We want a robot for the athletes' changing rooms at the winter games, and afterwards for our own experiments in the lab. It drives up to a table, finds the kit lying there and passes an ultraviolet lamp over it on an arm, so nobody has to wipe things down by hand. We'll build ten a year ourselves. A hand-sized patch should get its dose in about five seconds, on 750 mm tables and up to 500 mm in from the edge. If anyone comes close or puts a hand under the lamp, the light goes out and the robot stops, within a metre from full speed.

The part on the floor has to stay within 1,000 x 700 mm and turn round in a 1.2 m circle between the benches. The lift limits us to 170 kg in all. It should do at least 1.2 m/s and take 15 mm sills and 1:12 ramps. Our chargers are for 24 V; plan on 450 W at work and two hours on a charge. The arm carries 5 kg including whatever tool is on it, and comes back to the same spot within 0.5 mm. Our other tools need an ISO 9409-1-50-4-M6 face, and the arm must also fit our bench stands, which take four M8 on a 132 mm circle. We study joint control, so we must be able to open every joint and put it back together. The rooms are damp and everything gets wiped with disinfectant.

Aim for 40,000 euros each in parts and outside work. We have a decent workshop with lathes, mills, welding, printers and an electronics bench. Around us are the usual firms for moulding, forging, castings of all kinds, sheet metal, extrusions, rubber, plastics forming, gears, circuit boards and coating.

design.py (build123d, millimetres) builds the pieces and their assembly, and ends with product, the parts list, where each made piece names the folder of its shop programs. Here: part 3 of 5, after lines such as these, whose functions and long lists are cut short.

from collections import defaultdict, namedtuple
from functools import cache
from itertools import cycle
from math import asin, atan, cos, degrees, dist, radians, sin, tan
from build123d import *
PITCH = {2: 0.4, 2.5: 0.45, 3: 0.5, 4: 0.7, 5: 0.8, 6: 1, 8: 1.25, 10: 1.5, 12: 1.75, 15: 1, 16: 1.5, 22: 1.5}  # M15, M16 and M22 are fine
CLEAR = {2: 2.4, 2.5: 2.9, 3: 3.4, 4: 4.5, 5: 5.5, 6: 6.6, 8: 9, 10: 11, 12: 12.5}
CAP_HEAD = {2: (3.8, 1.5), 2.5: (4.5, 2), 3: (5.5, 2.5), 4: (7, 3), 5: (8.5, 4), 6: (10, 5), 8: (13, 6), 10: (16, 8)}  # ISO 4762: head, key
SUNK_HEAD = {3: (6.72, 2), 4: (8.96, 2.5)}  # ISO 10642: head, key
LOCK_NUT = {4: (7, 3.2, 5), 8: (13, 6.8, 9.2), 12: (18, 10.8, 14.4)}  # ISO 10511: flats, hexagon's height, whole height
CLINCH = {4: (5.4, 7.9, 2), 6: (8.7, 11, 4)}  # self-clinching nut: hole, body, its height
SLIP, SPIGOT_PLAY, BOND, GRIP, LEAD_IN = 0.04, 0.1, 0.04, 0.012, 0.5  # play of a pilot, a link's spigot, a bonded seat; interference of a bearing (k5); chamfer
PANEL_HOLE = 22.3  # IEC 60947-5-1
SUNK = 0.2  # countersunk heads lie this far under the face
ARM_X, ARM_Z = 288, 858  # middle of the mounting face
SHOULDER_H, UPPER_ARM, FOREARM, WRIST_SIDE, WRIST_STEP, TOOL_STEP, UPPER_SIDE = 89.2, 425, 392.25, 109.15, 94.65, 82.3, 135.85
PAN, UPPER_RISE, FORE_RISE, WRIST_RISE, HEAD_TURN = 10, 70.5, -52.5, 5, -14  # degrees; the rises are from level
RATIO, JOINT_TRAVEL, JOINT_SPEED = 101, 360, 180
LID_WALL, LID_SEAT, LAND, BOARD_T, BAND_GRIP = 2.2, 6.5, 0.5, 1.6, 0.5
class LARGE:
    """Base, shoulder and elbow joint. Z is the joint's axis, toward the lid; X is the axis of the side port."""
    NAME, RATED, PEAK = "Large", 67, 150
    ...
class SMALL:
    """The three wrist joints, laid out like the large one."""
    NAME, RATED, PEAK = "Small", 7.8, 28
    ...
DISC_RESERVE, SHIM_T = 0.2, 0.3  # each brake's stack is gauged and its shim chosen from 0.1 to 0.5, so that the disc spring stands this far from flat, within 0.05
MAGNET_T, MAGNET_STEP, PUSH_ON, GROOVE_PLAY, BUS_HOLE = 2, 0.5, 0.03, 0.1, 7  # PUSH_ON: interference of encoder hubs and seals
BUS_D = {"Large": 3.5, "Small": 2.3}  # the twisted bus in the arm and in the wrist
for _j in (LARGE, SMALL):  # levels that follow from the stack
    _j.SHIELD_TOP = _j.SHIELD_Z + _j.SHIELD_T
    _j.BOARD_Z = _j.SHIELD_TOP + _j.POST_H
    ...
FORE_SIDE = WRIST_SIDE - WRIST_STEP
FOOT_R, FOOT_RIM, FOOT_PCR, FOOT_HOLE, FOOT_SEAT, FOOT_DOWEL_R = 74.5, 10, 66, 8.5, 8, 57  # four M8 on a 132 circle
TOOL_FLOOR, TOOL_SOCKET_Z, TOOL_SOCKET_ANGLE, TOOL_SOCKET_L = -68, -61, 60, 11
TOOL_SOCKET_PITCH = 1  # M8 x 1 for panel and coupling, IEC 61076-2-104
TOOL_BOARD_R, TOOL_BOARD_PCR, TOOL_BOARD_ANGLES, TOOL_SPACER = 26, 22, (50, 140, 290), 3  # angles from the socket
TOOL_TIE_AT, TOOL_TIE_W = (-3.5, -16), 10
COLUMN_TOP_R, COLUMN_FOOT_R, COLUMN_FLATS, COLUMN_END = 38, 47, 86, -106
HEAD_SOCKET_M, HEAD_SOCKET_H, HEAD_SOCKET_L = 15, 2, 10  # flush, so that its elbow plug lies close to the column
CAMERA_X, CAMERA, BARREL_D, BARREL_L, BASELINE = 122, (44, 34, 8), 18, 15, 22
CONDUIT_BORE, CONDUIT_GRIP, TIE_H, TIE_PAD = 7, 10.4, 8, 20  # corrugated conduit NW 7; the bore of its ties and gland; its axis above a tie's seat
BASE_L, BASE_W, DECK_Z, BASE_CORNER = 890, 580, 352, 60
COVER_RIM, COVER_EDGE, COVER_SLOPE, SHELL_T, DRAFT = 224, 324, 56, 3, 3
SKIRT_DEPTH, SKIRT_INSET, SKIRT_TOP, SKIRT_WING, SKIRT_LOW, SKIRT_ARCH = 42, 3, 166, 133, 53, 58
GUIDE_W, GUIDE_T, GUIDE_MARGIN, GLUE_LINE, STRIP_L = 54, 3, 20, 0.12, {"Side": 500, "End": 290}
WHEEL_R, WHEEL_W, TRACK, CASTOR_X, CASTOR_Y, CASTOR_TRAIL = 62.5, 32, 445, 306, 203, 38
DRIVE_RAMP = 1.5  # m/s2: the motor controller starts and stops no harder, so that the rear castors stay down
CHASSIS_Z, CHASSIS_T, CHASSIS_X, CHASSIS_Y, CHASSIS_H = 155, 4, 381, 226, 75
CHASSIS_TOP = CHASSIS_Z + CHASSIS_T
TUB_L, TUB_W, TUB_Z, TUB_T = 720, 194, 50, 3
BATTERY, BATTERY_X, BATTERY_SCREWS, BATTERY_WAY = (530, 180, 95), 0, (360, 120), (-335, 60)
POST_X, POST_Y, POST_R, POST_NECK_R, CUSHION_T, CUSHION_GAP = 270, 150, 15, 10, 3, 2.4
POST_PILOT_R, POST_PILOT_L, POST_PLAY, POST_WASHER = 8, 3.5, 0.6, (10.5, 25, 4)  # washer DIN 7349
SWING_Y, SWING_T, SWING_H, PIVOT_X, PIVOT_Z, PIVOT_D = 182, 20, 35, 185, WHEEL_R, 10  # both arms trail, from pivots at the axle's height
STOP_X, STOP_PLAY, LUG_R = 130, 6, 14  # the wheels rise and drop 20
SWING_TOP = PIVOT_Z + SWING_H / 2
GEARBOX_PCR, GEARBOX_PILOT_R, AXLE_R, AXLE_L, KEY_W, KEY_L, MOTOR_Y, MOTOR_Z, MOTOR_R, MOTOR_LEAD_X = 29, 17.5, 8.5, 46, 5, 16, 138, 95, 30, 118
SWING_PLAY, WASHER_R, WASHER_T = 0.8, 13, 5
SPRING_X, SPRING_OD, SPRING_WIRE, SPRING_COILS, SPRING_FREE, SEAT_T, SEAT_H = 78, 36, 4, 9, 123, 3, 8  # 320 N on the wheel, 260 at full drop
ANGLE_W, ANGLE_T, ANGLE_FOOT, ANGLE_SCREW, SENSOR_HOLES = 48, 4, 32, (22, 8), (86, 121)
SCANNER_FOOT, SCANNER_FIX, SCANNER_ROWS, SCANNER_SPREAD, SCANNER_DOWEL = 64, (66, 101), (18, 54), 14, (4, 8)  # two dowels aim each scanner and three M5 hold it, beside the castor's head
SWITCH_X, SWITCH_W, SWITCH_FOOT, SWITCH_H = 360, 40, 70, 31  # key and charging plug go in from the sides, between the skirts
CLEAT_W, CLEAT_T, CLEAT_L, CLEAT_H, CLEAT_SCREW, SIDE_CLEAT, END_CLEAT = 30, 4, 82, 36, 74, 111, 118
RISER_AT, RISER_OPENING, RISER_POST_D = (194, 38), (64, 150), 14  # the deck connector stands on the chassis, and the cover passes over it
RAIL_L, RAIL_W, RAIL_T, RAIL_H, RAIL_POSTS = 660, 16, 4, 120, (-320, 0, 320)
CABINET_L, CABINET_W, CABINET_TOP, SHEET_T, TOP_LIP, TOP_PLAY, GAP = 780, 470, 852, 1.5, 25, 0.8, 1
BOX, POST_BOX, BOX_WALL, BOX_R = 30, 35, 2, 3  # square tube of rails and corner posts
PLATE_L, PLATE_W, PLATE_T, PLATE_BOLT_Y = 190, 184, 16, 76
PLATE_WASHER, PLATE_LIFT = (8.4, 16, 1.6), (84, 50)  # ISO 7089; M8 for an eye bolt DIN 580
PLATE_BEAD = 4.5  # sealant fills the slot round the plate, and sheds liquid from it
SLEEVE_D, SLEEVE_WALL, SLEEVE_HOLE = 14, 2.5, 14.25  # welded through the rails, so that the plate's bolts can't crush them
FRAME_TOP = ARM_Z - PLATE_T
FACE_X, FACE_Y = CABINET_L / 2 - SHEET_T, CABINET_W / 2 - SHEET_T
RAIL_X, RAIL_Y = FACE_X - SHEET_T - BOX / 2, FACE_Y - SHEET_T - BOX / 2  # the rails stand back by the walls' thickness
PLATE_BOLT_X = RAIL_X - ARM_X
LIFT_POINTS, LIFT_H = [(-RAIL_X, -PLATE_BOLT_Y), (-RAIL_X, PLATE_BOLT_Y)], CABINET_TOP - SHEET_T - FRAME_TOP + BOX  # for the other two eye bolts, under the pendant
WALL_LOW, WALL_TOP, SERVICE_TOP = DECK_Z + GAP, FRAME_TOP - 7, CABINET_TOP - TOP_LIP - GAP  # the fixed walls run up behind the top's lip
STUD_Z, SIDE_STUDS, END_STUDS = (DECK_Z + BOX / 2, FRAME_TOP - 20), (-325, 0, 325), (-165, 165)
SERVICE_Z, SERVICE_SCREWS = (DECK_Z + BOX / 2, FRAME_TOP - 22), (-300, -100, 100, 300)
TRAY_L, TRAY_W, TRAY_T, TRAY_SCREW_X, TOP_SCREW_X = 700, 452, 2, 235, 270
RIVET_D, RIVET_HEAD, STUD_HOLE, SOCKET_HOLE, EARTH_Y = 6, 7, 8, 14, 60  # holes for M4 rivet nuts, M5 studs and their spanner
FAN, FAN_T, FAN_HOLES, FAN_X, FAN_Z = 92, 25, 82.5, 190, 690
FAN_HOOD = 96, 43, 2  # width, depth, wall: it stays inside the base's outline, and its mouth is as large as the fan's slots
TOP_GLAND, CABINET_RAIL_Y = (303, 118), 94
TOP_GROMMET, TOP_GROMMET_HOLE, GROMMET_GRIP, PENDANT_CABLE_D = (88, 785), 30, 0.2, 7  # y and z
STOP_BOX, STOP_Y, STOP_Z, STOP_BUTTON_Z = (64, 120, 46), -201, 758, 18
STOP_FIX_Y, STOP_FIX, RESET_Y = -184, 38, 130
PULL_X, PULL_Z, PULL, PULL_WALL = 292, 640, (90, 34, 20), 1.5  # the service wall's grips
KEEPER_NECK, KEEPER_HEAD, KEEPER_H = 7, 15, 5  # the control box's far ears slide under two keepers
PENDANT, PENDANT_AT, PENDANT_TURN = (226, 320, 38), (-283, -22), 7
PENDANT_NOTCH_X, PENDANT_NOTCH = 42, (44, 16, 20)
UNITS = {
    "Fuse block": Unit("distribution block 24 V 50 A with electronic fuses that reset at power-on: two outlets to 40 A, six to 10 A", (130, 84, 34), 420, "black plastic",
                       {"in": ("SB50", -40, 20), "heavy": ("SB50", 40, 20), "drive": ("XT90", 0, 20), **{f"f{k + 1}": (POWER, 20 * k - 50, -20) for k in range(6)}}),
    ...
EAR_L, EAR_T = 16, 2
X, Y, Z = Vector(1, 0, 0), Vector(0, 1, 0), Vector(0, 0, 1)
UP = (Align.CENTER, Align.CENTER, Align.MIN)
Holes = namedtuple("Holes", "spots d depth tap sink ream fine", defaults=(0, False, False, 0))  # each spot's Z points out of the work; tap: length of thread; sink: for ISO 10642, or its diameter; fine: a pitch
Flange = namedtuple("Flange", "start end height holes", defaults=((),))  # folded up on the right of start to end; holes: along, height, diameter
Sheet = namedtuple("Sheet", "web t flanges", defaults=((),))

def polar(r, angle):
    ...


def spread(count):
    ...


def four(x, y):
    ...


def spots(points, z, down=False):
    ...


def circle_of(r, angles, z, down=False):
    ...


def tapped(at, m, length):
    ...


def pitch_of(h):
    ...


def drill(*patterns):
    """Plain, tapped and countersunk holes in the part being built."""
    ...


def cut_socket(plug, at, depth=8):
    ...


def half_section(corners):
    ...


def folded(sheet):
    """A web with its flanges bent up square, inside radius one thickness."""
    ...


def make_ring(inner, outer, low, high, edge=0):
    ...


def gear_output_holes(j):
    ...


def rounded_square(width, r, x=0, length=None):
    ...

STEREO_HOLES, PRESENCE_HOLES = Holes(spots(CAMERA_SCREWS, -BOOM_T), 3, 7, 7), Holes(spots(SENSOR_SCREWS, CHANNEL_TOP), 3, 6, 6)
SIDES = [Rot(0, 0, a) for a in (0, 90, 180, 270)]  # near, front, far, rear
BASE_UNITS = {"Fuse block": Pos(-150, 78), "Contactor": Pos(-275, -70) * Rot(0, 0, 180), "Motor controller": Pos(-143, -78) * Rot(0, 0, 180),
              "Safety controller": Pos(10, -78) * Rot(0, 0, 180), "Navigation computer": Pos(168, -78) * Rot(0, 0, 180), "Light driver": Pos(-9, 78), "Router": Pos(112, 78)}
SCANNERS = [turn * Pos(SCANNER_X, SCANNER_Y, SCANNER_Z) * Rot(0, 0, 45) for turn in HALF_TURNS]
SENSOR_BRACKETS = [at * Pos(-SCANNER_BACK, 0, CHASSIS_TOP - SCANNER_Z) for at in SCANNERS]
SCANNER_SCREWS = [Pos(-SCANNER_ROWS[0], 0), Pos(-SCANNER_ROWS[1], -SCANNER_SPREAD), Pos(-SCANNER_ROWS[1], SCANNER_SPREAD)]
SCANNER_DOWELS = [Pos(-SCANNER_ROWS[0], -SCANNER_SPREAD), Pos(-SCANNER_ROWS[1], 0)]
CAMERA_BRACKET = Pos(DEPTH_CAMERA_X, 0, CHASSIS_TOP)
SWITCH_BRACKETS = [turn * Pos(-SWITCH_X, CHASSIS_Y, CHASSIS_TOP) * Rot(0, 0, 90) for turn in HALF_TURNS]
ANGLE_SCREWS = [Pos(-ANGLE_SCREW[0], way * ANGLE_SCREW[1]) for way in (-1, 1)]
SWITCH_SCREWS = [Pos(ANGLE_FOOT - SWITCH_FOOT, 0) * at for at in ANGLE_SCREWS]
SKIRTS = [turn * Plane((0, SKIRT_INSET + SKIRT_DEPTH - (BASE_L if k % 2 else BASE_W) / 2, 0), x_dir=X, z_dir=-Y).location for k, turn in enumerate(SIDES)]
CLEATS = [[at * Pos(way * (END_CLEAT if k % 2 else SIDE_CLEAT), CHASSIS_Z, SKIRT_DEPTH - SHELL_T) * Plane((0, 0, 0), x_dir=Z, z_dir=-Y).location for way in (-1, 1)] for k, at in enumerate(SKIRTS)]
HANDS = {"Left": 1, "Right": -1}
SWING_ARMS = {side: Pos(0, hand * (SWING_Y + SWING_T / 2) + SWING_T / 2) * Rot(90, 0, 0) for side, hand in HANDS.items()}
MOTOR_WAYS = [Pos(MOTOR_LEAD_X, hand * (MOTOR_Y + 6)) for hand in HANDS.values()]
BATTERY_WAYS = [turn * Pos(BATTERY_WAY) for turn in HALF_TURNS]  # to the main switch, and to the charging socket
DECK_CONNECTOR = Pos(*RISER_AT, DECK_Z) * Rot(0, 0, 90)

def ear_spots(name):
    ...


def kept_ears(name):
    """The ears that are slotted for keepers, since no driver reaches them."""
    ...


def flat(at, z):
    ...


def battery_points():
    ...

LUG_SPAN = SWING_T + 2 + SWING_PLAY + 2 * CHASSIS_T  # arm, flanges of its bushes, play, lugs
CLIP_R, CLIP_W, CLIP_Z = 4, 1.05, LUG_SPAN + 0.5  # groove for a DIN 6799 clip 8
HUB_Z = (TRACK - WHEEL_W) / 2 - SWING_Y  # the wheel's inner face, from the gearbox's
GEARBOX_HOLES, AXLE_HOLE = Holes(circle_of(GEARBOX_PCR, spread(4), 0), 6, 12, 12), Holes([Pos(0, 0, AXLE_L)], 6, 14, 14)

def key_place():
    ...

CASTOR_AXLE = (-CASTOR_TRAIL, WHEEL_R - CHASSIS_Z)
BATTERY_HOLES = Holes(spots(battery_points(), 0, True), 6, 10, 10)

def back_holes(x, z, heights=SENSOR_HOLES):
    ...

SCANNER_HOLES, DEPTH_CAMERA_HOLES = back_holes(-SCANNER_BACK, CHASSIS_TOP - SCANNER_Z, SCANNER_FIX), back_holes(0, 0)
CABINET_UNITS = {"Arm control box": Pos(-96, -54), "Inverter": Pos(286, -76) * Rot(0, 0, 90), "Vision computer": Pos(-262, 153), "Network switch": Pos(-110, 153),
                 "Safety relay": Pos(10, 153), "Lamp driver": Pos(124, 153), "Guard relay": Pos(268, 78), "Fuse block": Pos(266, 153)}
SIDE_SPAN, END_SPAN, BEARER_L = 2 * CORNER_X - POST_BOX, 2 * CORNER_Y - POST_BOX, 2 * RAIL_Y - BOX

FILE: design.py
def frame_tubes():
    """Length and holes of each tube; X runs along it, -Y is its outer face."""
    def across(points, z, d, depth):
        return Holes([Pos(x, -BOX / 2, z) * Rot(90, 0, 0) for x in points], d, depth)

    def down(x, d, depth):
        return Holes(spots([(-x, 0), (x, 0)], BOX / 2), d, depth)

    def studs(points, z):
        """Each stud is nutted inside the tube, through a hole in its inner face."""
        return [across(points, z, STUD_HOLE, wall), Holes([Pos(x, BOX / 2, z) * Rot(-90, 0, 0) for x in points], SOCKET_HOLE, wall)]

    high, wall = STUD_Z[1] - FRAME_TOP + BOX / 2, BOX_WALL + 1
    rivets = [h._replace(sink=RIVET_HEAD) for h in (across(SERVICE_SCREWS, SERVICE_Z[1] - FRAME_TOP + BOX / 2, RIVET_D, wall), across(SERVICE_SCREWS, 0, RIVET_D, wall), down(TRAY_SCREW_X, RIVET_D, wall))]
    return {"Corner post": (FRAME_TOP - DECK_Z, []),
            "Bottom side rail": (SIDE_SPAN, [*studs(SIDE_STUDS, 0), *rivets[1:]]),
            "Top side rail": (SIDE_SPAN, [*studs(SIDE_STUDS, high), rivets[0], down(TOP_SCREW_X, CLEAR[6], wall),
                                          Holes(spots([(-TOP_SCREW_X, 0), (TOP_SCREW_X, 0)], -BOX / 2, True), 11, wall)]),
            "Bottom end rail": (END_SPAN, studs(END_STUDS, 0)),
            "Top end rail": (END_SPAN, [*studs(END_STUDS, high), down(PLATE_BOLT_Y, SLEEVE_HOLE, BOX)]),
            "Deck bearer": (BEARER_L, [down(POST_Y, CLEAR[10], BOX), down(POST_Y, 18, wall)]),
            "Arm bearer": (BEARER_L, [down(PLATE_BOLT_Y, SLEEVE_HOLE, BOX)])}


def make_frame_tube(name):
    length, holes = frame_tubes()[name]
    size = POST_BOX if name == "Corner post" else BOX
    with BuildPart() as tube:
        with BuildSketch(Plane.YZ):
            RectangleRounded(size, size, BOX_R)
            RectangleRounded(size - 2 * BOX_WALL, size - 2 * BOX_WALL, BOX_R - BOX_WALL, mode=Mode.SUBTRACT)
        extrude(amount=length / 2, both=True)
        drill(*holes)
    return tube.part


def make_crush_sleeve():
    return make_ring(SLEEVE_D / 2 - SLEEVE_WALL, SLEEVE_D / 2, 0, BOX)


LIFT_THREAD = tapped([Pos(0, 0, LIFT_H)], 8, 14)


def make_lifting_sleeve():
    """Welded through the rear rail. Its thread is blind, so that nothing drips through."""
    with BuildPart() as sleeve:
        Cylinder(SLEEVE_D / 2, LIFT_H, align=UP)
        drill(LIFT_THREAD)
    return sleeve.part


def wall_sheet(span, holes=(), fans=(), top=WALL_TOP, pulls=()):
    """Seen from inside, Y the height above the floor; the sides are turned in between the rails."""
    edge, low, high, relief = span / 2 - GAP, DECK_Z + BOX + 5, FRAME_TOP - BOX - 3, 2
    root = edge - 2 * SHEET_T
    with BuildSketch() as web:
        with Locations((0, WALL_LOW)):
            Rectangle(2 * edge, top - WALL_LOW, align=(Align.CENTER, Align.MIN))
        with Locations((0, (low + high) / 2)):
            with GridLocations(2 * edge, 1, 2, 1):
                Rectangle(4 * SHEET_T, high - low, mode=Mode.SUBTRACT)
            with GridLocations(2 * edge, high - low + relief, 2, 2):
                Rectangle(4 * SHEET_T + 2, relief, mode=Mode.SUBTRACT)
        for x, z, d in holes:
            with Locations((x, z)):
                Circle(d / 2, mode=Mode.SUBTRACT)
        for at in pulls:
            with Locations(at):
                RectangleRounded(PULL[0] + 0.2, PULL[1] + 0.2, 3, mode=Mode.SUBTRACT)
        if fans:
            with Locations(*fans):
                with GridLocations(1, 7, 1, 10):
                    SlotOverall(FAN - 20, 4, mode=Mode.SUBTRACT)
                with GridLocations(FAN_HOLES, FAN_HOLES, 2, 2):
                    Circle(CLEAR[4] / 2, mode=Mode.SUBTRACT)
    return Sheet(web.sketch, SHEET_T, [Flange((root, low), (root, high), 14), Flange((-root, high), (-root, low), 14)])


PULLS = [(-PULL_X, PULL_Z), (PULL_X, PULL_Z)]


def wall_sheets():
    stop = [(STOP_FIX_Y, STOP_Z + way * STOP_FIX, CLEAR[4]) for way in (-1, 1)] + [(STOP_FIX_Y, STOP_Z, 12), (RESET_Y, STOP_Z, PANEL_HOLE), (*TOP_GROMMET, TOP_GROMMET_HOLE)]
    return {"Side wall": wall_sheet(SIDE_SPAN), "Front wall": wall_sheet(END_SPAN), "Rear wall": wall_sheet(END_SPAN, stop),
            "Service wall": wall_sheet(SIDE_SPAN, [(x, z, CLEAR[5]) for x in SERVICE_SCREWS for z in SERVICE_Z], [(-FAN_X, FAN_Z), (FAN_X, FAN_Z)], SERVICE_TOP, PULLS)}


def make_wall(name):
    return folded(wall_sheets()[name])


def make_pull():
    """Z = 0 is the wall's outer face. A barb on each long side springs out behind the sheet."""
    length, width, depth = PULL
    with BuildPart() as pull:
        extrude(rounded_square(length + 10, 6, 0, width + 10), -PULL_WALL)
        extrude(rounded_square(length, 3, 0, width), depth)
        with BuildSketch(Plane.YZ):
            Polygon((0, SHEET_T), (width / 2 + 0.6, SHEET_T), (width / 2 + 0.6, SHEET_T + 0.5), (width / 2, SHEET_T + 4), (0, SHEET_T + 4), align=None)
            mirror(about=Plane.YZ)
        extrude(amount=15, both=True)
        extrude(Pos(0, 0, -PULL_WALL) * rounded_square(length - 2 * PULL_WALL, 2, 0, width - 2 * PULL_WALL), depth, mode=Mode.SUBTRACT)
    return pull.part


def make_fan_hood():
    """Z = 0 is the wall's outer face, and -Y is down, where it is open. The fan's screws hold it, in four wells."""
    width, depth, wall = FAN_HOOD
    room, points = FAN_HOLES - 13, four(FAN_HOLES / 2, FAN_HOLES / 2)
    with BuildPart() as hood:
        extrude(rounded_square(width, 6), depth)
        Box(width - 2 * wall, room, depth - wall, align=UP, mode=Mode.SUBTRACT)
        with Locations((0, -wall, 0)):
            Box(room, width, depth - wall, align=UP, mode=Mode.SUBTRACT)
        drill(Holes(spots(points, depth), 9, depth - wall), Holes(spots(points, wall), CLEAR[4], wall))
    return hood.part


def box_keeper_outline():
    bore, neck, head, under = CLEAR[4] / 2, KEEPER_NECK / 2, KEEPER_HEAD / 2, EAR_T + 0.1
    return [(bore, 0), (neck, 0), (neck, under), (head, under, 1), (head, KEEPER_H), (bore, KEEPER_H)]


def make_box_keeper():
    with BuildPart() as keeper:
        revolve(half_section(box_keeper_outline()), Axis.Z)
    return keeper.part


def plate_opening():
    return rounded_square(PLATE_L + 2 * TOP_PLAY, 4, 0, PLATE_W + 2 * TOP_PLAY)


def top_panel_sheet():
    """Seen from below."""
    x, y = FACE_X + TOP_PLAY - SHEET_T, FACE_Y + TOP_PLAY - SHEET_T
    with BuildSketch() as web:
        Rectangle(2 * x, 2 * y)
        add(Pos(ARM_X, 0) * plate_opening(), mode=Mode.SUBTRACT)
        for (a, b), d in ((TOP_GLAND, 16.3), *[(p, CLEAR[8]) for p in LIFT_POINTS]):
            with Locations((a, -b)):
                Circle(d / 2, mode=Mode.SUBTRACT)
    corners = [Vector(p) for p in four(x, y)]
    ends = [(a + (b - a).normalized() * 0.3, b - (b - a).normalized() * 0.3) for a, b in zip(corners, corners[1:] + corners[:1])]
    return Sheet(web.sketch, SHEET_T, [Flange((a.X, a.Y), (b.X, b.Y), TOP_LIP) for a, b in ends])


def make_top_panel():
    return folded(top_panel_sheet())


BOSS_H = CABINET_TOP - SHEET_T - FRAME_TOP
BOSS_THREAD = Holes([Pos(0, 0, BOSS_H)], 5, BOSS_H, BOSS_H)


def make_weld_boss():
    with BuildPart() as boss:
        Cylinder(SLEEVE_D / 2, BOSS_H, align=UP)
        drill(BOSS_THREAD)
    return boss.part


def tray_sheet():
    with BuildSketch() as web:
        RectangleRounded(TRAY_L, TRAY_W, 12)
        with Locations(RISER_AT):  # over the deck connector
            RectangleRounded(*UNITS["Deck connector"].size[:2], 6, rotation=90, mode=Mode.SUBTRACT)
    return Sheet(web.sketch, TRAY_T)


def tray_holes():
    return [Holes([flat(at * ear, TRAY_T) for name, at in CABINET_UNITS.items() for ear in ear_spots(name)], CLINCH[4][0], TRAY_T),
            Holes(spots([(x, CABINET_RAIL_Y) for x in RAIL_POSTS], TRAY_T), CLINCH[6][0], TRAY_T), Holes(spots(four(TRAY_SCREW_X, RAIL_Y), TRAY_T), CLEAR[5], TRAY_T)]


def make_tray():
    with BuildPart() as tray:
        extrude(tray_sheet().web, TRAY_T)
        drill(*tray_holes())
    return tray.part


def arm_plate_holes():
    return {"frame": Holes(spots(four(PLATE_BOLT_X, PLATE_BOLT_Y), 0), CLEAR[8], PLATE_T), "foot": Holes(circle_of(FOOT_PCR, spread(4), 0), 8, PLATE_T, PLATE_T),
            "dowels": Holes(circle_of(FOOT_DOWEL_R, (90, 270), 0), 7.98, PLATE_T, ream=True), "bush": Holes([Pos()], 16, PLATE_T, PLATE_T),
            "lift": Holes(spots([PLATE_LIFT], 0), 8, PLATE_T, PLATE_T)}


def make_arm_plate():
    with BuildPart() as plate:
        extrude(rounded_square(PLATE_L, 4, 0, PLATE_W), -PLATE_T)
        drill(*arm_plate_holes().values())
    return plate.part


def make_plate_sealant():
    """Z = 0 is the top panel's face."""
    with BuildPart() as bead:
        extrude(rounded_square(PLATE_L + 2 * PLATE_BEAD, 4 + PLATE_BEAD, 0, PLATE_W + 2 * PLATE_BEAD), PLATE_BEAD - 0.5, taper=45)
        extrude(plate_opening(), -SHEET_T)
        extrude(rounded_square(PLATE_L, 4, 0, PLATE_W), PLATE_T, both=True, mode=Mode.SUBTRACT)
    return bead.part


STOP_BOX_HOLES = Holes(spots([(STOP_Y - STOP_FIX_Y, way * STOP_FIX) for way in (-1, 1)], 0, True), 4, 7.5, 7.5)


def make_stop_base():
    with BuildPart() as base:
        extrude(rounded_square(STOP_BOX[0], 6, 0, STOP_BOX[1]), 9)
        drill(STOP_BOX_HOLES)
    return base.part


def make_stop_box():
    with BuildPart() as box:
        extrude(Pos(0, 0, 9) * rounded_square(STOP_BOX[0], 6, 0, STOP_BOX[1]), STOP_BOX[2] - 9)
        fillet(box.edges().group_by(Axis.Z)[-1], 3)
    return box.part


def make_mushroom(neck, head):
    with BuildPart() as button:
        revolve(half_section([(0, 0), (13, 0), (13, neck), (20, neck + 2), (20, neck + head), (0, neck + head)]), Axis.Z)
        fillet(button.edges().filter_by(GeomType.CIRCLE).group_by(Axis.Z)[-1], head / 2)
    return button.part

def make_pendant():
    width, length, height = PENDANT
    with BuildPart() as case:
        extrude(Pos(0, 0, height) * rounded_square(width, 20, 0, length), -24, taper=8)
        fillet(case.edges().group_by(Axis.Z)[0] + case.edges().group_by(Axis.Z)[-1], 3)
        extrude(rounded_square(width - 100, 25, 5, length - 60), height - 24)  # grip
        extrude(Pos(0, 0, height) * rounded_square(width - 12, 14, 0, length - 12), -4, mode=Mode.SUBTRACT)
        screws = [Rot(0, 0, a) * Pos(reach / 2, k * span * 0.36, height - 15) * Rot(0, 90, 0) for k in (-1, 0, 1)
                  for a, reach, span in ((0, width, length), (90, length, width), (180, width, length), (270, length, width))]
        drill(Holes(screws, 7, 7))
        with Locations((PENDANT_NOTCH_X, -length / 2, height - 24)):
            Box(*PENDANT_NOTCH, mode=Mode.SUBTRACT)
    return case.part


PENDANT_SCREEN = Pos(0, 24, PENDANT[2] - 3)


def make_pendant_face():
    width, length, height = PENDANT
    with BuildPart() as face:
        extrude(Pos(0, 0, height) * rounded_square(width - 12, 14, 0, length - 12), -4)
        extrude(PENDANT_SCREEN * rounded_square(184, 2, 0, 246), 3, mode=Mode.SUBTRACT)  # 12 inch screen
    return face.part


# ================================================================ Standard parts

def make_screw(standard, m, length):
    r = m / 2
    with BuildPart() as screw:
        if standard == "ISO10642":
            (head, key), top = SUNK_HEAD[m], 0
            crown = [(r, r - head / 2), (head / 2, 0)]
        elif standard == "ISO4026":
            key, top, crown = r, 0, [(r, 0)]
        elif standard == "ISO7380":
            key, top = CAP_HEAD[m][1] * 0.8, 0.55 * m
            crown = [(r, 0), (0.95 * m, 0), (0.95 * m, 0.1 * m), (0.75 * m, 0.38 * m), (r, top)]
        else:
            (head, key), top = CAP_HEAD[m], m
            crown = [(r, 0), (head / 2, 0), (head / 2, top, m / 10)]
        revolve(half_section([(0, -length), (r, -length, m / 10), *crown, (0, top)]), Axis.Z)
        with BuildSketch(Plane.XY.offset(top)):
            RegularPolygon(key / 2, 6, major_radius=False)
        extrude(amount=-0.45 * m, mode=Mode.SUBTRACT)
    return screw.part


def make_nut(m, flats, height, whole=0):
    with BuildPart() as nut:
        with BuildSketch():
            RegularPolygon(flats / 2, 6, major_radius=False)
        extrude(amount=height)
        if whole:
            Cylinder(0.46 * flats, whole, align=UP)
        Hole(m / 2)
    return nut.part


def standoff_hole(m, height):
    return Holes([Pos(0, 0, height)], m, 2 * m + 1, 2 * m + 1)


def make_standoff(m, height, stud):
    with BuildPart() as post:
        with BuildSketch():
            RegularPolygon(CAP_HEAD[m][0] / 2, 6, major_radius=False)
        extrude(amount=height)
        Cylinder(m / 2, 2 * stud)
        drill(standoff_hole(m, height))
    return post.part


RAIL_POST_HOLES = Holes([Pos(0, 0, RAIL_H), Rot(180, 0, 0)], 6, 16, 16)


def make_rail_post():
    with BuildPart() as post:
        with BuildSketch():
            RegularPolygon(5, 6, major_radius=False)
        extrude(amount=RAIL_H)
        drill(RAIL_POST_HOLES)
    return post.part


def make_revolved(*outline):
    with BuildPart() as part:
        revolve(half_section(outline), Axis.Z)
    return part.part


def make_dowel(d, length):
    return make_revolved((0, 0), (d / 2, 0, LEAD_IN), (d / 2, length, LEAD_IN), (0, length))


def make_weld_stud():
    return make_revolved((0, 0), (3.25, 0), (3.25, 1), (2.5, 1), (2.5, 12, LEAD_IN), (0, 12))


def make_clinch_nut(m):
    hole, body, height = CLINCH[m]
    return make_revolved((m / 2, -0.9), (hole / 2, -0.9), (hole / 2, 0), (body / 2, 0), (body / 2, height), (m / 2, height))


def make_clinch_stud():
    return make_revolved((0, 0), (3, 0), (3, 16, 0.6), (0, 16))  # its ribbed head lies flush in the sheet


def make_rivet_nut():
    r, head = RIVET_D / 2, RIVET_HEAD / 2
    return make_revolved((2, -10.5), (r, -10.5, 0.4), (r, r - head), (head, 0), (2.35, 0), (2.35, -6), (2, -6))  # without the collar that setting folds


def make_flange_nut():
    with BuildPart() as nut:
        add(make_nut(5, 8, 5))
        revolve(half_section([(2.5, 0), (5.9, 0), (5.9, 1), (2.5, 2)]), Axis.Z)
    return nut.part


def make_swing_bush():
    r = PIVOT_D / 2
    return make_revolved((r + 0.01, -1), (r + 4, -1), (r + 4, 0), (r + 1.02, 0), (r + 1.02, 9, 0.3), (r + 0.01, 9))


def make_grommet(hole, t, bore=None):
    r, inner = hole / 2, (bore or hole - 6) / 2
    return make_revolved((inner, -1.5, 1), (r + 2, -1.5, 1), (r + 2, 0), (r, 0), (r, t), (r + 2, t), (r + 2, t + 1.5, 1), (inner, t + 1.5, 1))


def make_cable_bush():
    return make_revolved((5.5, -8, 1), (8, -8), (8, 0), (10, 0), (10, 4, 1), (5.5, 4, 2))


def make_gland():
    with BuildPart() as gland:
        revolve(half_section([(CONDUIT_GRIP / 2, -8, 1), (8, -8), (8, 6), (9.5, 6), (9.5, 20, 3), (CONDUIT_GRIP / 2, 20)]), Axis.Z)
        add(make_nut(11, 19, 3.5))
    return gland.part


def make_e_clip():
    with BuildPart() as clip:
        Cylinder(8, 1, align=UP)
        Hole(4)
        Box(10, 6.8, 3, align=(Align.MIN, Align.CENTER, Align.CENTER), mode=Mode.SUBTRACT)
    return clip.part


def make_tie_mount(tail, bore=CONDUIT_GRIP, pad=TIE_PAD):
    with BuildPart() as tie:
        Box(pad, pad, 2, align=UP)
        Box(8, 8, TIE_H - bore / 2 - 0.6, align=UP)
        with BuildSketch(Plane.YZ), Locations((0, TIE_H)):
            Circle(bore / 2 + 1.3)
            Rectangle(tail, 1.3, align=(Align.MIN, Align.CENTER))
            Circle(bore / 2, mode=Mode.SUBTRACT)
        extrude(amount=2.5, both=True)
    return tie.part


def make_tube_tie(r, skew, tail=7):
    """The mount's foam pad beds down on a tube."""
    with BuildPart() as tie:
        add(make_tie_mount(tail))
        Box(TIE_PAD, TIE_PAD, 2)
        with Locations(Pos(0, 0, -r) * Rot(0, 0, -skew) * Rot(0, 90, 0)):
            Cylinder(r, 2 * TIE_PAD, mode=Mode.SUBTRACT)
    return tie.part


def make_cable_clip():
    """The cable is pressed in through its mouth, and pulls out by hand."""
    with BuildPart() as clip:
        add(make_tie_mount(1, PENDANT_CABLE_D + 0.2))
        with Locations((0, 0, TIE_H)):
            Box(TIE_H, 0.8 * PENDANT_CABLE_D, TIE_H, align=UP, mode=Mode.SUBTRACT)
    return clip.part


def fan_holes(size, pitch, t):
    return Holes(spots(four(pitch / 2, pitch / 2), t), 4.3 if size > 60 else CLEAR[3], t)


def fan_socket(size, t):
    return Pos(0.3 * size, -size / 2, t / 2) * Rot(90, 0, 0)


def make_fan_frame(size, pitch, t):
    with BuildPart() as frame:
        extrude(rounded_square(size, 3), t)
        Hole(size / 2 - 1.2)
        Cylinder(size / 5, 1.5, align=UP)
        with PolarLocations(0, 2, 0, 180):
            Box(size - 1, 2.5, 1.5, align=UP)
        Cylinder(1.5, t - 2, align=UP)
        drill(fan_holes(size, pitch, t))
        cut_socket("JST PH 2", fan_socket(size, t), 2)  # sold on a short lead
    return frame.part


def make_fan_rotor(size, t):
    with BuildPart() as rotor:
        with Locations((0, 0, 1.6)):
            Cylinder(size / 5, t - 2.4, align=UP)
        with Locations(*[Rot(0, 0, a) * Pos(size * 0.31, 0, t / 2 + 0.5) * Rot(32, 0, 0) for a in spread(7)]):
            Box(size * 0.28, size / 6, 1)
        Cylinder(1.55, t - 1.9, align=UP, mode=Mode.SUBTRACT)
    return rotor.part



REACH, ASIDE = Vector(*polar(1, PAN)), Vector(*polar(1, PAN - 90))


def rising(angle):
    return REACH * cos(radians(angle)) + Z * sin(radians(angle))


def frame(origin, z, x):
    return Plane(origin, x_dir=x, z_dir=z).location


def xyz(v):
    return [round(c, 4) for c in v]


def point(at, x=0, y=0, z=0):
    return (at * Pos(x, y, z)).position


def way(at, x=0, y=0, z=0):
    return (point(at, x, y, z) - at.position).normalized()


SHOULDER = Vector(ARM_X, 0, ARM_Z + SHOULDER_H)
ELBOW = SHOULDER + rising(UPPER_RISE) * UPPER_ARM
WRIST = ELBOW + rising(FORE_RISE) * FOREARM
TOOL_UP = rising(WRIST_RISE + 90)
HEAD = frame(WRIST + ASIDE * WRIST_SIDE + rising(WRIST_RISE) * WRIST_STEP - TOOL_UP * TOOL_STEP, TOOL_UP, rising(WRIST_RISE)) * Rot(0, 0, HEAD_TURN)
LAMP = HEAD * Pos(0, 0, COLUMN_END)
Axle = namedtuple("Axle", "name j at next_x housed output angle")  # housed, output: bodies; angle: the pose, from the joint's zero
AXES = [Axle("base", LARGE, frame(SHOULDER, Z, ASIDE), X, "shoulder link", "chassis", PAN),
        Axle("shoulder", LARGE, frame(SHOULDER + ASIDE * UPPER_SIDE, ASIDE, rising(UPPER_RISE)), Z, "upper arm", "shoulder link", UPPER_RISE),
        Axle("elbow", LARGE, frame(ELBOW + ASIDE * UPPER_SIDE, ASIDE, -rising(UPPER_RISE)), rising(FORE_RISE), "upper arm", "forearm", FORE_RISE - UPPER_RISE),
        Axle("wrist 1", SMALL, frame(WRIST + ASIDE * FORE_SIDE, -ASIDE, -rising(FORE_RISE)), TOOL_UP, "forearm", "wrist 1 link", FORE_RISE - WRIST_RISE),
        Axle("wrist 2", SMALL, frame(WRIST + ASIDE * WRIST_SIDE, -rising(WRIST_RISE), -ASIDE), ASIDE, "wrist 1 link", "wrist 2 link", -90),
        Axle("wrist 3", SMALL, frame(point(HEAD, z=TOOL_STEP), TOOL_UP, -rising(WRIST_RISE)), way(HEAD, x=1), "wrist 2 link", "lamp head", HEAD_TURN)]
LINKS = ["chassis", "shoulder link", "upper arm", "forearm", "wrist 1 link", "wrist 2 link", "lamp head"]


# ================================================================ Pieces

pieces, places, bodies = {}, defaultdict(list), defaultdict(list, chassis=[])
joins, joints, couples, drives, stops, springs, order = [], [], [], [], [], [], []


def made(material, finish, *names, **more):
    for name in names:
        pieces[name] = {"folder": name.lower().replace(" ", "_"), "material": material, "finish": finish, **more}


def bought(name, sold, material, finish, grams, *threads, **more):
    pieces[name] = {"bought": sold, "material": material, "finish": finish, "grams": grams, **more}
    if threads:
        pieces[name]["threads"] = [t for group in threads for t in group]


def female(h):
    return [{"male": False, "d": h.d, "pitch": pitch_of(h), "from": xyz(at.position), "to": xyz(point(at, z=-h.tap))} for at in h.spots]


def male(m, start, end, fine=0):
    return [{"male": True, "d": m, "pitch": fine or PITCH[m], "from": [0, 0, start], "to": [0, 0, end]}]


def through(m, height):
    return female(Holes([Pos(0, 0, height)], m, height, height))


WHITE, GREY, BLUE, BLACK = "#eeeeec paint", "#77756f paint", "#93b2c8 paint", "black paint"
made("mild steel S235", BLACK, "Chassis", "Battery tub", "Swing lug", "Sensor bracket", "Camera bracket", "Switch bracket", "Skirt cleat", "Connector post")
made("mild steel S235", WHITE, *frame_tubes(), "Crush sleeve", "Lifting sleeve", "Weld boss")
made("mild steel S235", "zinc steel", "Wheel washer")
made("steel DC01", WHITE, "Side wall", "Front wall", "Rear wall", "Service wall", "Top panel")
made("galvanised steel DX51D", "zinc steel", "Tray")
made("steel C45", "blackened steel", "Deck post", "Swing pin")
made("spring steel", "blackened steel", "Drive spring")
made("aluminium 6061-T6", "aluminium", "Swing arm", "Spring seat", "Arm plate", "Foot", "Upper arm tube", "Forearm tube", "Forearm end", "Tool flange", "Cable rail", "Head adapter", "Box keeper")
made("aluminium 6061-T6", "#232226 paint", "Head column", "Lamp body", "Bezel")
made("aluminium 6063-T6", "aluminium", "Heat sink")
made("aluminium 6061-T6", "#4e4d50 paint", "Camera boom")
made("aluminium A356", GREY, "Base housing", "Arm housing", "Wrist housing", "Elbow")
made("ABS", "#e6e5e0 plastic", "Top cover", "Side skirt", "End skirt")
made("acrylic", "#20b8ff plastic", "Side light guide", "End light guide")
made("acetal (POM)", "black plastic", "Baffle")
made("rubber EPDM", "black rubber", "Deck cushion")
made("PTFE", "white plastic", "Reflector")
made("PA12", WHITE, "Fan hood")
made("silicone", "black rubber", "Window gasket")
made("silicone", "grey rubber", "Thermal pad")  # soft gap filler, 3 W/m K
made("FR4", "white", "LED board")
made("FR4", "green", "Tool board")
for j, size, motor, torque, grams in ((LARGE, 25, "85 x 13", "wound for 3100 rpm, 1.4 N m at 12 A, 3.9 peak", (690, 570, 180, 330, 120)), (SMALL, 14, "50 x 8", "5000 rpm, 0.25 N m at 3.4 A, 0.7 peak", (230, 150, 50, 83, 33))):
    n, gear = j.NAME, f"strain wave reducer, hat type {size} with crossed roller bearing, {RATIO} to 1, {j.RATED} N m"
    made("aluminium 6061-T6", "aluminium", f"{n} output flange", f"{n} end shield", f"{n} cable tube")
    made("steel C45", "steel", f"{n} rotor shaft", f"{n} brake star")
    made("acetal (POM)", "white plastic", f"{n} slide ring")
    made("rubber EPDM", "black rubber", f"{n} band", f"{n} lid gasket", f"{n} duct grip")
    made("phosphor bronze", "bronze", f"{n} friction ring")
    made("PA12", BLUE, f"{n} lid")
    made("FR4", "green", f"{n} drive board")
    bought(f"{n} flexspline ring", gear, "alloy steel", "grey steel", grams[0])
    bought(f"{n} circular spline", gear, "alloy steel", "bright steel", grams[1], female(gear_output_holes(j)))
    bought(f"{n} wave generator", gear, "alloy steel", "bright steel", grams[2])
    bought(f"{n} stator", f"frameless torque motor {motor}, 48 V, {torque}", "laminated silicon steel", "copper", grams[3])
    bought(f"{n} rotor", pieces[f"{n} stator"]["bought"], "steel ring with neodymium magnets", "nickel", grams[4])
    bought(f"{n} code disc", f"reflective optical encoder disc {2 * j.DISC_R} on a push-on hub", "aluminium", "chrome", round(j.DISC_R / 4))
    bought(f"{n} magnet ring", f"absolute magnetic encoder ring {2 * j.MAGNET_R} on a steel hub, bore H7", "steel", "blackened steel", round(j.MAGNET_R / 2))
    bought(f"{n} disc spring", "disc spring for ball bearings {} x {} x {}, free height {}, ".format(*j.DISC_SPRING) + f"{j.DISC_FORCE} N", "spring steel", "blackened steel", j.DISC_SPRINGS, flexible=True)
    bought(f"{n} brake shim", f"shim ring DIN 988 {2 * j.END_R} x {2 * j.SHIM_R} x {SHIM_T}, chosen from 0.1 to 0.5", "steel", "steel", round(j.SHIM_R / 20, 1))
    bought(f"{n} circlip", f"circlip DIN 471 {2 * j.END_R} x {j.CIRCLIP_T}", "spring steel", "blackened steel", round(j.END_R / 8, 1), flexible=True)
    bought(f"{n} shaft seal", f"rotary shaft seal G {2 * j.END_R} x {2 * j.SEAL_R} x {j.SEAL_W}, NBR", "rubber NBR", "black rubber", j.SEAL_W / 2)
    bought(f"{n} bus grommet", f"rubber grommet for a {BUS_HOLE} mm hole, {BOARD_T} mm panel, bore {BUS_D[n]}", "rubber", "black rubber", 0.3)
    bought(f"{n} standoff", f"male-female hexagon standoff M{j.LID_M} x {j.POST_H} + {j.POST_STUD}", "brass", "brass", round(j.POST_H * j.LID_M / 15), female(standoff_hole(j.LID_M, j.POST_H)), male(j.LID_M, 0, -j.POST_STUD))
    pieces[f"{n} bearing inner ring"] = pieces[f"{n} bearing outer ring"] = {"bought": f"BEARING {j.BEARING}"}  # sealed on both sides
for name, unit in UNITS.items():
    bought(name, unit.sold, "plastic" if "plastic" in unit.finish else "steel", unit.finish, unit.grams)
SOLD = {"brake": "locking solenoid 48 V 1.5 W with sprung pin, stroke 3", "castor": "swivel castor, stem M12 x 25, 125 x 32 crowned grey rubber, 100 kg",
        "gearmotor": "brushless servo motor 24 V 200 W with left- or right-hand angle gearbox 15 to 1, 7 N m, 18 peak, 230 rpm, encoder, and holding brake of 7 N m at the output",
        "wheel": "polyurethane drive wheel 125 x 32, bore 17 with keyway", "scanner": "safety laser scanner 24 V 8 W, 270 degrees",
        "stop": "emergency stop station 64 x 120, 40 mm head, 2 NC", "pendant": "teach pendant 12 V, 12 inch touch screen, emergency stop 2 NC"}
bought("Brake solenoid", SOLD["brake"], "zinc steel", "zinc steel", 8)
bought("Brake pin", SOLD["brake"], "hardened steel", "steel", 1)
for side in HANDS:
    bought(f"{side} gearmotor", SOLD["gearmotor"], "aluminium", BLACK, 3700, female(GEARBOX_HOLES))
bought("Gearmotor shaft", SOLD["gearmotor"], "alloy steel", "steel", 200, female(AXLE_HOLE))
bought("Key", "parallel key DIN 6885 A 5 x 5 x 16", "steel", "steel", 3)
bought("Drive wheel", SOLD["wheel"], "cast iron", "dark grey paint", 950)
bought("Drive tread", SOLD["wheel"], "polyurethane", "#4a5a78 plastic", 160)
bought("Castor head", SOLD["castor"], "zinc steel", "zinc steel", 190, male(12, 0, 25))
bought("Castor fork", SOLD["castor"], "zinc steel", "#8c8c92 paint", 380)
bought("Castor wheel", SOLD["castor"], "PA6", "#2c2c30 plastic", 220)
bought("Castor tread", SOLD["castor"], "rubber", "#85858a plastic", 170)
bought("Battery", "lithium battery pack 24 V 50 Ah with protection board, thermistor and slow 50 A fuse, 100 A for 5 s; separate one-way charge port with 15 A fuse", "steel", BLACK, 11900, female(BATTERY_HOLES))
bought("Scanner", SOLD["scanner"], "aluminium", BLACK, 1000, female(SCANNER_HOLES))
bought("Scanner hood", SOLD["scanner"], "PC", "black plastic", 200)
bought("Depth camera", "depth camera, USB 5 V 3 W", "aluminium", BLACK, 260, female(DEPTH_CAMERA_HOLES))
bought("Main switch", "battery isolator key switch, two poles, 32 V 100 A", "plastic", "black plastic", 70, male(22, 0, 12))
bought("Charging socket", "panel charging socket 29 V 16 A, with a pilot contact that the plug opens", "plastic", "black plastic", 40, male(22, 0, 12))
bought("Reset button", "push button 22 mm, blue, 1 NO, 24 V 3 A", "plastic", "#2850a0 plastic", 30, male(22, 0, 12))
bought("Panel nut", "panel nut M22 x 1.5", "PA6", "black plastic", 2, through(22, 5))
for side, length in STRIP_L.items():
    bought(f"{side} LED strip", f"self-adhesive RGB LED strip 24 V 7 W a metre, {length} long", "polyimide", "white plastic", length // 30)
bought("Rail post", f"female-female hexagon standoff M6 x {RAIL_H}", "aluminium", "aluminium", 26, female(RAIL_POST_HOLES))
bought("Tray post", f"male-female hexagon standoff M6 x {RAIL_H} + 10", "aluminium", "aluminium", 28, female(standoff_hole(6, RAIL_H)), male(6, 0, -10))
bought("Post washer", "heavy washer DIN 7349 {} x {} x {}".format(*POST_WASHER), "zinc steel", "zinc steel", 13)
bought("Swing bush", "flanged plain bush 10 x 12 x 10", "bronze", "bronze", 4)
bought("Weld stud", "weld stud M5 x 12, ISO 13918 PT, steel 4.8", "mild steel", "copper", 1.6, male(5, 1, 12))
bought("Flange nut", "serrated flange nut M5, class 8, DIN 6923", "zinc steel", "zinc steel", 2.1, through(5, 5))
bought("Rivet nut", "blind rivet nut M4, small countersunk head, sheet 0.5-3", "zinc steel", "zinc steel", 1.1, female(Holes([Pos(0, 0, -6)], 4, 4.5, 4.5)))
bought("Cable gland", f"conduit gland M16 x 1.5 for NW {CONDUIT_BORE}", "PA6", "black plastic", 6, male(16, 0, -8))
bought("Bus bush", "male cable bush M16 x 1.5", "PA6", "black plastic", 2, male(16, 0, -8))
bought("Wall pull", "snap-in recessed pull for a 90 x 34 opening, 1.5 mm panel", "PA6", "white plastic", 16, flexible=True)
bought("Gland nut", "lock nut M16 x 1.5", "PA6", "black plastic", 1, through(16, 5))
bought("Chassis grommet", f"rubber grommet for a 40 mm hole, {CHASSIS_T} mm panel", "rubber", "black rubber", 4)
bought("Top grommet", f"slit sealing grommet IP54 for a {TOP_GROMMET_HOLE} mm hole, {SHEET_T} mm panel and {PENDANT_CABLE_D} mm cable", "rubber", "black rubber", 4)
bought("Plate sealant", f"MS polymer sealant, light grey, gunned as a {PLATE_BEAD} mm fillet", "rubber", "#c8c8c6 plastic", 14)
for name in ("Arm tie", "Frame tie"):
    bought(name, "self-adhesive mount 20 x 20 with cable tie 4.8", "PA6", "black plastic", 3)
for name in ("Shoulder tie", "Upper arm tie", "Elbow tie", "Forearm tie"):
    bought(name, "self-adhesive mount 20 x 20 for curved faces, with cable tie 4.8", "PA6", "black plastic", 3)
for name, sold, grams in (("Cabinet fan", "axial fan 92 x 92 x 25, 24 V 2.6 W, 87 m3/h", 45), ("Head fan", "axial fan 40 x 40 x 20, 24 V 2.4 W, 22 m3/h", 16)):
    bought(name, sold, "PBT", "black plastic", grams)
    bought(f"{name} rotor", sold, "PBT", "black plastic", grams)
bought("Stop base", SOLD["stop"], "PC", "black plastic", 50, female(STOP_BOX_HOLES))
bought("Stop box", SOLD["stop"], "PC", "#d8c020 plastic", 130)
bought("Stop button", SOLD["stop"], "PC", "#a82028 plastic", 30)
for name, finish, grams in (("Pendant", "#8ea6b6 plastic", 1000), ("Pendant face", "#aaa6a2 plastic", 470), ("Pendant collar", "#e0b020 plastic", 5),
                            ("Pendant stop", "#a82028 plastic", 22), ("Pendant key", "#70f0b0 plastic", 3)):
    bought(name, SOLD["pendant"], "PC-ABS", finish, grams)
bought("Tool socket", "panel connector M8 x 1, eight pins, 30 V 1.5 A, with leads", "brass", "nickel", 6, male(8, 0, -TOOL_SOCKET_L, TOOL_SOCKET_PITCH), male(8, 3, 9, TOOL_SOCKET_PITCH))
bought("Socket cap", "screw cap for an M8 x 1 connector", "PA6", "black plastic", 1, female(Holes([Pos(0, 0, 9)], 8, 5, 5, fine=TOOL_SOCKET_PITCH)))
bought("Board spacer", f"spacer 2.7 x 5 x {TOOL_SPACER}", "PA6", "white plastic", 0.05)
bought("Cable clip", f"self-adhesive snap clip 20 x 20 for a {PENDANT_CABLE_D} mm cable", "PA6", "black plastic", 2)
bought("Tool tie", f"self-adhesive mount {TOOL_TIE_W} x {TOOL_TIE_W} with cable tie", "PA6", "black plastic", 0.6)
bought("Head socket", "push-pull panel socket size 2, M15 x 1, 18 pins, 5 A, with leads", "brass", "nickel", 16, male(HEAD_SOCKET_M, 0, -HEAD_SOCKET_L))
bought("Window", "fused silica window 108 x 108 x 2", "glass", "clear", 51)
bought("Stereo camera", f"stereo camera {CAMERA[0]} x {CAMERA[1]} with two lenses {BASELINE} apart, USB 5 V 2 W", "aluminium", "#c4c2bc paint", 45, female(STEREO_HOLES))
bought("Presence sensor", "human presence sensor 24 V 0.5 W", "ABS", "#18203c plastic", 5, female(PRESENCE_HOLES))
bought("Hand sensor", "thermal-array presence sensor 24 V 0.3 W, field 120 x 120 degrees, output high while clear", "ABS", "black plastic", 9)
pieces.update({"Foot dowel": {"bought": "ISO2338 8x16"}, "Tool dowel": {"bought": "ISO2338 6x14"}, "Scanner dowel": {"bought": "ISO2338 {}x{}".format(*SCANNER_DOWEL)}, "E-clip": {"bought": "DIN6799 8", "flexible": True},
               "Clinch stud": {"bought": "STUD M6x16"}, "Washer M8": {"bought": "ISO7089 M8"}, **{f"Clinch nut M{m}": {"bought": f"CLINCH M{m}"} for m in CLINCH},
               **{f"Lock nut M{m}": {"bought": f"ISO10511 M{m}"} for m in LOCK_NUT}})


# ================================================================ Order of assembly

SCREW_NAMES = {"ISO4762": "Cap screw", "ISO7380": "Button screw", "ISO10642": "Countersunk screw", "ISO4026": "Set screw"}
screw_sizes = {}


def place(name, body, *where):
    """Adds copies of a piece to a body, and gives their names."""
    names = [f"{name}-{len(places[name]) + k + 1}" for k in range(len(where))]
    places[name] += where
    bodies[body] += names
    return names


def put(steps, names, side=None, travel=40, then=(), **more):
    """then: further moves, from the end of the first to the outside."""
    if then:
        more["path"] = [xyz(move) for move in (Vector(side) * travel, *then)]
    elif side is not None:
        more |= {"from": xyz(side), "travel": travel}
    steps.append({"put": names, **more})
    return names


def put_group(steps, name, group, side, travel):
    steps.append({"group": name, "steps": group})
    put(steps, [f"@{name}"], side, travel)


def join(names, other, how):
    joins.extend([name, other, how] for name in names)


def screw(steps, body, where, m, length, standard="ISO4762", then=()):
    """Screws at these places, set with medium thread lock; those that are driven the same way share a step."""
    name = f"{SCREW_NAMES[standard]} M{m}x{length}"
    pieces[name], screw_sizes[name] = {"bought": f"{standard} M{m}x{length}"}, (standard, m, length)
    by_way = defaultdict(list)
    for at in where:
        by_way[tuple(xyz(way(at, z=1)))] += place(name, body, at * Pos(0, 0, -SUNK * (standard == "ISO10642")))
    for side, names in by_way.items():
        put(steps, names, side, length + 2, then)
    return [copy for names in by_way.values() for copy in names]


def hinge(name, on, moves, at, **more):
    joints.append({"name": name, "type": "hinge", "on": on, "moves": moves, "at": xyz(at.position), "axis": [round(c, 7) for c in way(at, z=1)], **more})


def fit_units(steps, layout, z, side, then=()):
    for name, at in layout.items():
        put(steps, place(name, "chassis", Pos(0, 0, z) * at), side, CABINET_W)
        screw(steps, "chassis", [Pos(0, 0, z) * at * ear for ear in ear_spots(name) if ear not in kept_ears(name)], 4, 6, "ISO7380", then)


def fit_rail(steps, post, y, z, then=()):
    put(steps, place(post, "chassis", *[Pos(x, y, z) for x in RAIL_POSTS]), Z, 90, then)
    put(steps, place("Cable rail", "chassis", Pos(0, y, z + RAIL_H)), Z)
    screw(steps, "chassis", [Pos(x, y, z + RAIL_H + RAIL_T) for x in RAIL_POSTS], 6, 12, "ISO7380")


def fit_fan(steps, name, joint, body, at, side):
    frame_copy, rotor = place(name, body, at) + place(f"{name} rotor", joint, at)
    put(steps, [frame_copy, rotor], side)
    hinge(joint, body, joint, at)


def fit_drive(hand):
    """Swing arm, gearmotor and wheel, pressed down by a spring."""
    side, arm_at, out = hand.lower(), SWING_ARMS[hand], Y * HANDS[hand]
    body, wheel, steps, axle = f"{side} swing arm", f"{side} wheel", [], frame(out * SWING_Y + Z * WHEEL_R, out, X * HANDS[hand])
    low, high = (arm_at * Pos(SPRING_X, z, SWING_T / 2) * Rot(turn, 0, 0) for z, turn in ((SWING_TOP, -90), (CHASSIS_Z, 90)))
    arm, = put(steps, place("Swing arm", body, arm_at))
    for at in (arm_at * Pos(PIVOT_X, PIVOT_Z), arm_at * Pos(PIVOT_X, PIVOT_Z, SWING_T) * Rot(180, 0, 0)):
        join(put(steps, place("Swing bush", body, at), way(at, z=-1)), arm, "press")
    motor, shaft = put(steps, place(f"{hand} gearmotor", body, axle) + place("Gearmotor shaft", wheel, axle), -out, 60)
    screw(steps, body, [axle * at for at in circle_of(GEARBOX_PCR, spread(4), SWING_T)], 6, 30)  # their heads stand in the wheel's dish
    put(steps, place("Key", wheel, axle * key_place()), way(axle, x=1), 10)
    put(steps, place("Drive wheel", wheel, axle * Pos(0, 0, HUB_Z)) + place("Drive tread", wheel, axle * Pos(0, 0, HUB_Z)), out)
    put(steps, place("Wheel washer", wheel, axle * Pos(0, 0, AXLE_L + 0.5)), out)
    join(screw(steps, wheel, [axle * Pos(0, 0, AXLE_L + 0.5 + WASHER_T)], 6, 16), shaft, "glue")  # strong thread lock; the key carries the torque
    for at, on, length, into in ((low, body, 16, steps), (high, "chassis", 12, order)):
        put(into, place("Spring seat", on, at), way(at, z=1), 20)
        screw(into, on, [at * Pos(0, 0, SEAT_H)], 4, length)
    spring, = put(order, place("Drive spring", "chassis", low * Pos(0, 0, SEAT_T)), -Z, 20)
    put_group(order, f"{side} drive", steps, -Z, 60)
    for x in (PIVOT_X, STOP_X):
        at = frame(point(arm_at, x, PIVOT_Z, SWING_T / 2) + out * LUG_SPAN / 2, -out, X * HANDS[hand])
        pin, = put(order, place("Swing pin", "chassis", at), out)
        join(put(order, place("E-clip", "chassis", at * Pos(0, 0, CLIP_Z + 0.02) * Rot(0, 0, 90)), -Z, 14), pin, "snap")
    swing = round(degrees(2 * asin(STOP_PLAY / 2 / (PIVOT_X - STOP_X))), 2)
    hinge(f"{side} suspension", "chassis", body, arm_at * Pos(PIVOT_X, PIVOT_Z, SWING_T / 2), range=[-swing, swing])
    stops.extend({"joint": f"{side} suspension", "at": end, "between": [arm, pin]} for end in (-swing, swing))
    springs.append({"copy": spring, "from": ["chassis", xyz(point(high, z=SEAT_T))], "to": [body, xyz(point(low, z=SEAT_T))]})
    hinge(wheel, body, wheel, frame(axle.position, Y, X), safety_limits={"m/s2": DRIVE_RAMP})
    drives.append({"joint": wheel, "by": [motor, shaft], "rated": 7, "peak": 18, "speed": 1375, "brake": True})

def build_base():
    chassis, = put(order, place("Chassis", "chassis", Pos(0, 0, CHASSIS_Z)))
    join(put(order, place("Clinch stud", "chassis", *spots([(x, 0) for x in RAIL_POSTS], CHASSIS_Z)), -Z), chassis, "press")
    join(put(order, place("Battery tub", "chassis", Pos(0, 0, TUB_Z)), -Z), chassis, "weld")  # MIG, stitched
    faces = ((SWING_T - LUG_SPAN) / 2, (SWING_T + LUG_SPAN) / 2 - CHASSIS_T)
    lugs = put(order, place("Swing lug", "chassis", *[at * Pos(0, 0, z) for at in SWING_ARMS.values() for z in faces]), -Z)
    join(lugs, chassis, "weld")
    ears = [DECK_CONNECTOR * ear for ear in ear_spots("Deck connector")]
    join(put(order, place("Connector post", "chassis", *[flat(at, CHASSIS_TOP) for at in ears]), Z), chassis, "weld")
    put(order, place("Chassis grommet", "chassis", *[flat(at, CHASSIS_Z) for at in MOTOR_WAYS + BATTERY_WAYS]), Z)
    put(order, place("Battery", "chassis", Pos(BATTERY_X, 0, TUB_Z + TUB_T)), -X, 640)
    screw(order, "chassis", [Pos(BATTERY_X, 0) * at for at in spots(battery_points(), TUB_Z, True)], 6, 12, "ISO7380")
    for hand in HANDS:
        fit_drive(hand)
    for k, at in enumerate(spots(four(CASTOR_X, CASTOR_Y), CHASSIS_Z), 1):
        fork, wheel, axle = f"castor {k} swivel", f"castor {k} wheel", at * Pos(CASTOR_AXLE[0], -WHEEL_W / 2, CASTOR_AXLE[1]) * Rot(-90, 0, 0)
        put(order, place("Castor head", "chassis", at) + place("Castor fork", fork, at) + place("Castor wheel", wheel, axle) + place("Castor tread", wheel, axle), -Z, 25)
        put(order, place("Lock nut M12", "chassis", at * Pos(0, 0, CHASSIS_T)), Z)
        hinge(fork, "chassis", fork, at)
        hinge(wheel, fork, wheel, axle)
    join(put(order, place("Scanner dowel", "chassis", *[flat(at * s, CHASSIS_Z) for at in SENSOR_BRACKETS for s in SCANNER_DOWELS]), Z), chassis, "press")
    for k, at in enumerate([*SENSOR_BRACKETS, CAMERA_BRACKET]):
        steps = []
        put(steps, place("Sensor bracket" if k < 2 else "Camera bracket", "chassis", at))
        put(steps, place("Scanner", "chassis", SCANNERS[k]) + place("Scanner hood", "chassis", SCANNERS[k]) if k < 2 else place("Depth camera", "chassis", at), way(at, x=1))
        screw(steps, "chassis", [at * s for s in back_holes(-ANGLE_T, 0, SCANNER_FIX if k < 2 else SENSOR_HOLES).spots], 5, 10)
        put_group(order, f"sensor {k + 1}", steps, Z, 100)
    for name, at in zip(("Main switch", "Charging socket"), SWITCH_BRACKETS):
        seat = at * Pos(-ANGLE_T, 0, SWITCH_H) * Rot(0, 90, 0)
        put(order, place("Switch bracket", "chassis", at), Z)
        screw(order, "chassis", [at * s * Pos(0, 0, ANGLE_T) for s in SWITCH_SCREWS], 4, 8, "ISO7380")
        put(order, place(name, "chassis", seat), way(seat, z=-1), 30)
        put(order, place("Panel nut", "chassis", seat * Pos(0, 0, ANGLE_T)), way(seat, z=1))
    screw(order, "chassis", [at * s * Pos(0, 0, ANGLE_T) for at in SENSOR_BRACKETS for s in SCANNER_SCREWS], 5, 10)
    screw(order, "chassis", [CAMERA_BRACKET * s * Pos(0, 0, ANGLE_T) for s in ANGLE_SCREWS], 4, 8, "ISO7380")
    fit_units(order, BASE_UNITS, CHASSIS_TOP, Z)
    fit_rail(order, "Rail post", 0, CHASSIS_TOP)
    for k, (turn, at) in enumerate(zip(SIDES, SKIRTS)):
        side, steps = ("Side", "End")[k % 2], []
        strip = turn * frame((0, -(CHASSIS_Y, CHASSIS_X)[k % 2], SKIRT_TOP + 3), -Y, X)
        join(put(order, place(f"{side} LED strip", "chassis", strip), way(strip, z=1)), chassis, "glue")
        skirt, = put(steps, place(f"{side} skirt", "chassis", at))
        join(put(steps, place("Skirt cleat", "chassis", *CLEATS[k]), way(at, z=-1), 50), skirt, "glue")
        guide = at * Pos(0, SKIRT_TOP) * Rot(DRAFT - 90, 0, 0) * Pos(0, GUIDE_W / 2 - SKIRT_DEPTH + 4, GLUE_LINE)
        join(put(steps, place(f"{side} light guide", "chassis", guide), Z), skirt, "glue")
        put_group(order, f"skirt {k + 1}", steps, way(at, z=1), 100)
        screw(order, "chassis", [cleat * Pos(-CLEAT_SCREW, 0, CLEAT_T) for cleat in CLEATS[k]], 4, 8, "ISO7380")  # from below: wheels come out with a skirt off, the battery with both end skirts off
    put(order, place("Deck connector", "chassis", DECK_CONNECTOR), Z)
    screw(order, "chassis", ears, 4, 12, "ISO7380")


WALLS = [turn * frame((0, -(FACE_X if k % 2 else FACE_Y), 0), Y, -X) for k, turn in enumerate(SIDES)]
STOP_AT = frame((-FACE_X, STOP_Y, STOP_Z), -X, -Y)
PENDANT_PLACE = Pos(*PENDANT_AT, CABINET_TOP) * Rot(0, 0, PENDANT_TURN)
FRAME_TIES = [frame((x, RAIL_Y - BOX / 2, FRAME_TOP - BOX / 2), -Y, X) for x in (80, -60, -200)]
FAN_SEATS = [WALLS[2] * Pos(x, FAN_Z, SHEET_T) for x in (-FAN_X, FAN_X)]
FANS = [FAN_SEATS[0] * Pos(0, 0, FAN_T) * Rot(0, 180, 0), FAN_SEATS[1]]  # a fan blows toward its struts
RESET_AT = frame((SHEET_T - FACE_X, RESET_Y, STOP_Z), -X, -Y)
PENDANT_ENTRY = frame((SHEET_T - FACE_X, *TOP_GROMMET), -X, -Y)
PENDANT_CLIPS = [frame((-FACE_X, TOP_GROMMET[0], 580), -X, -Z), frame((-FACE_X, 182, 690), -X, Z)]  # they keep the loop inside the base's outline
EARTH_STUD = Pos(RAIL_X, EARTH_Y, DECK_Z + BOX)
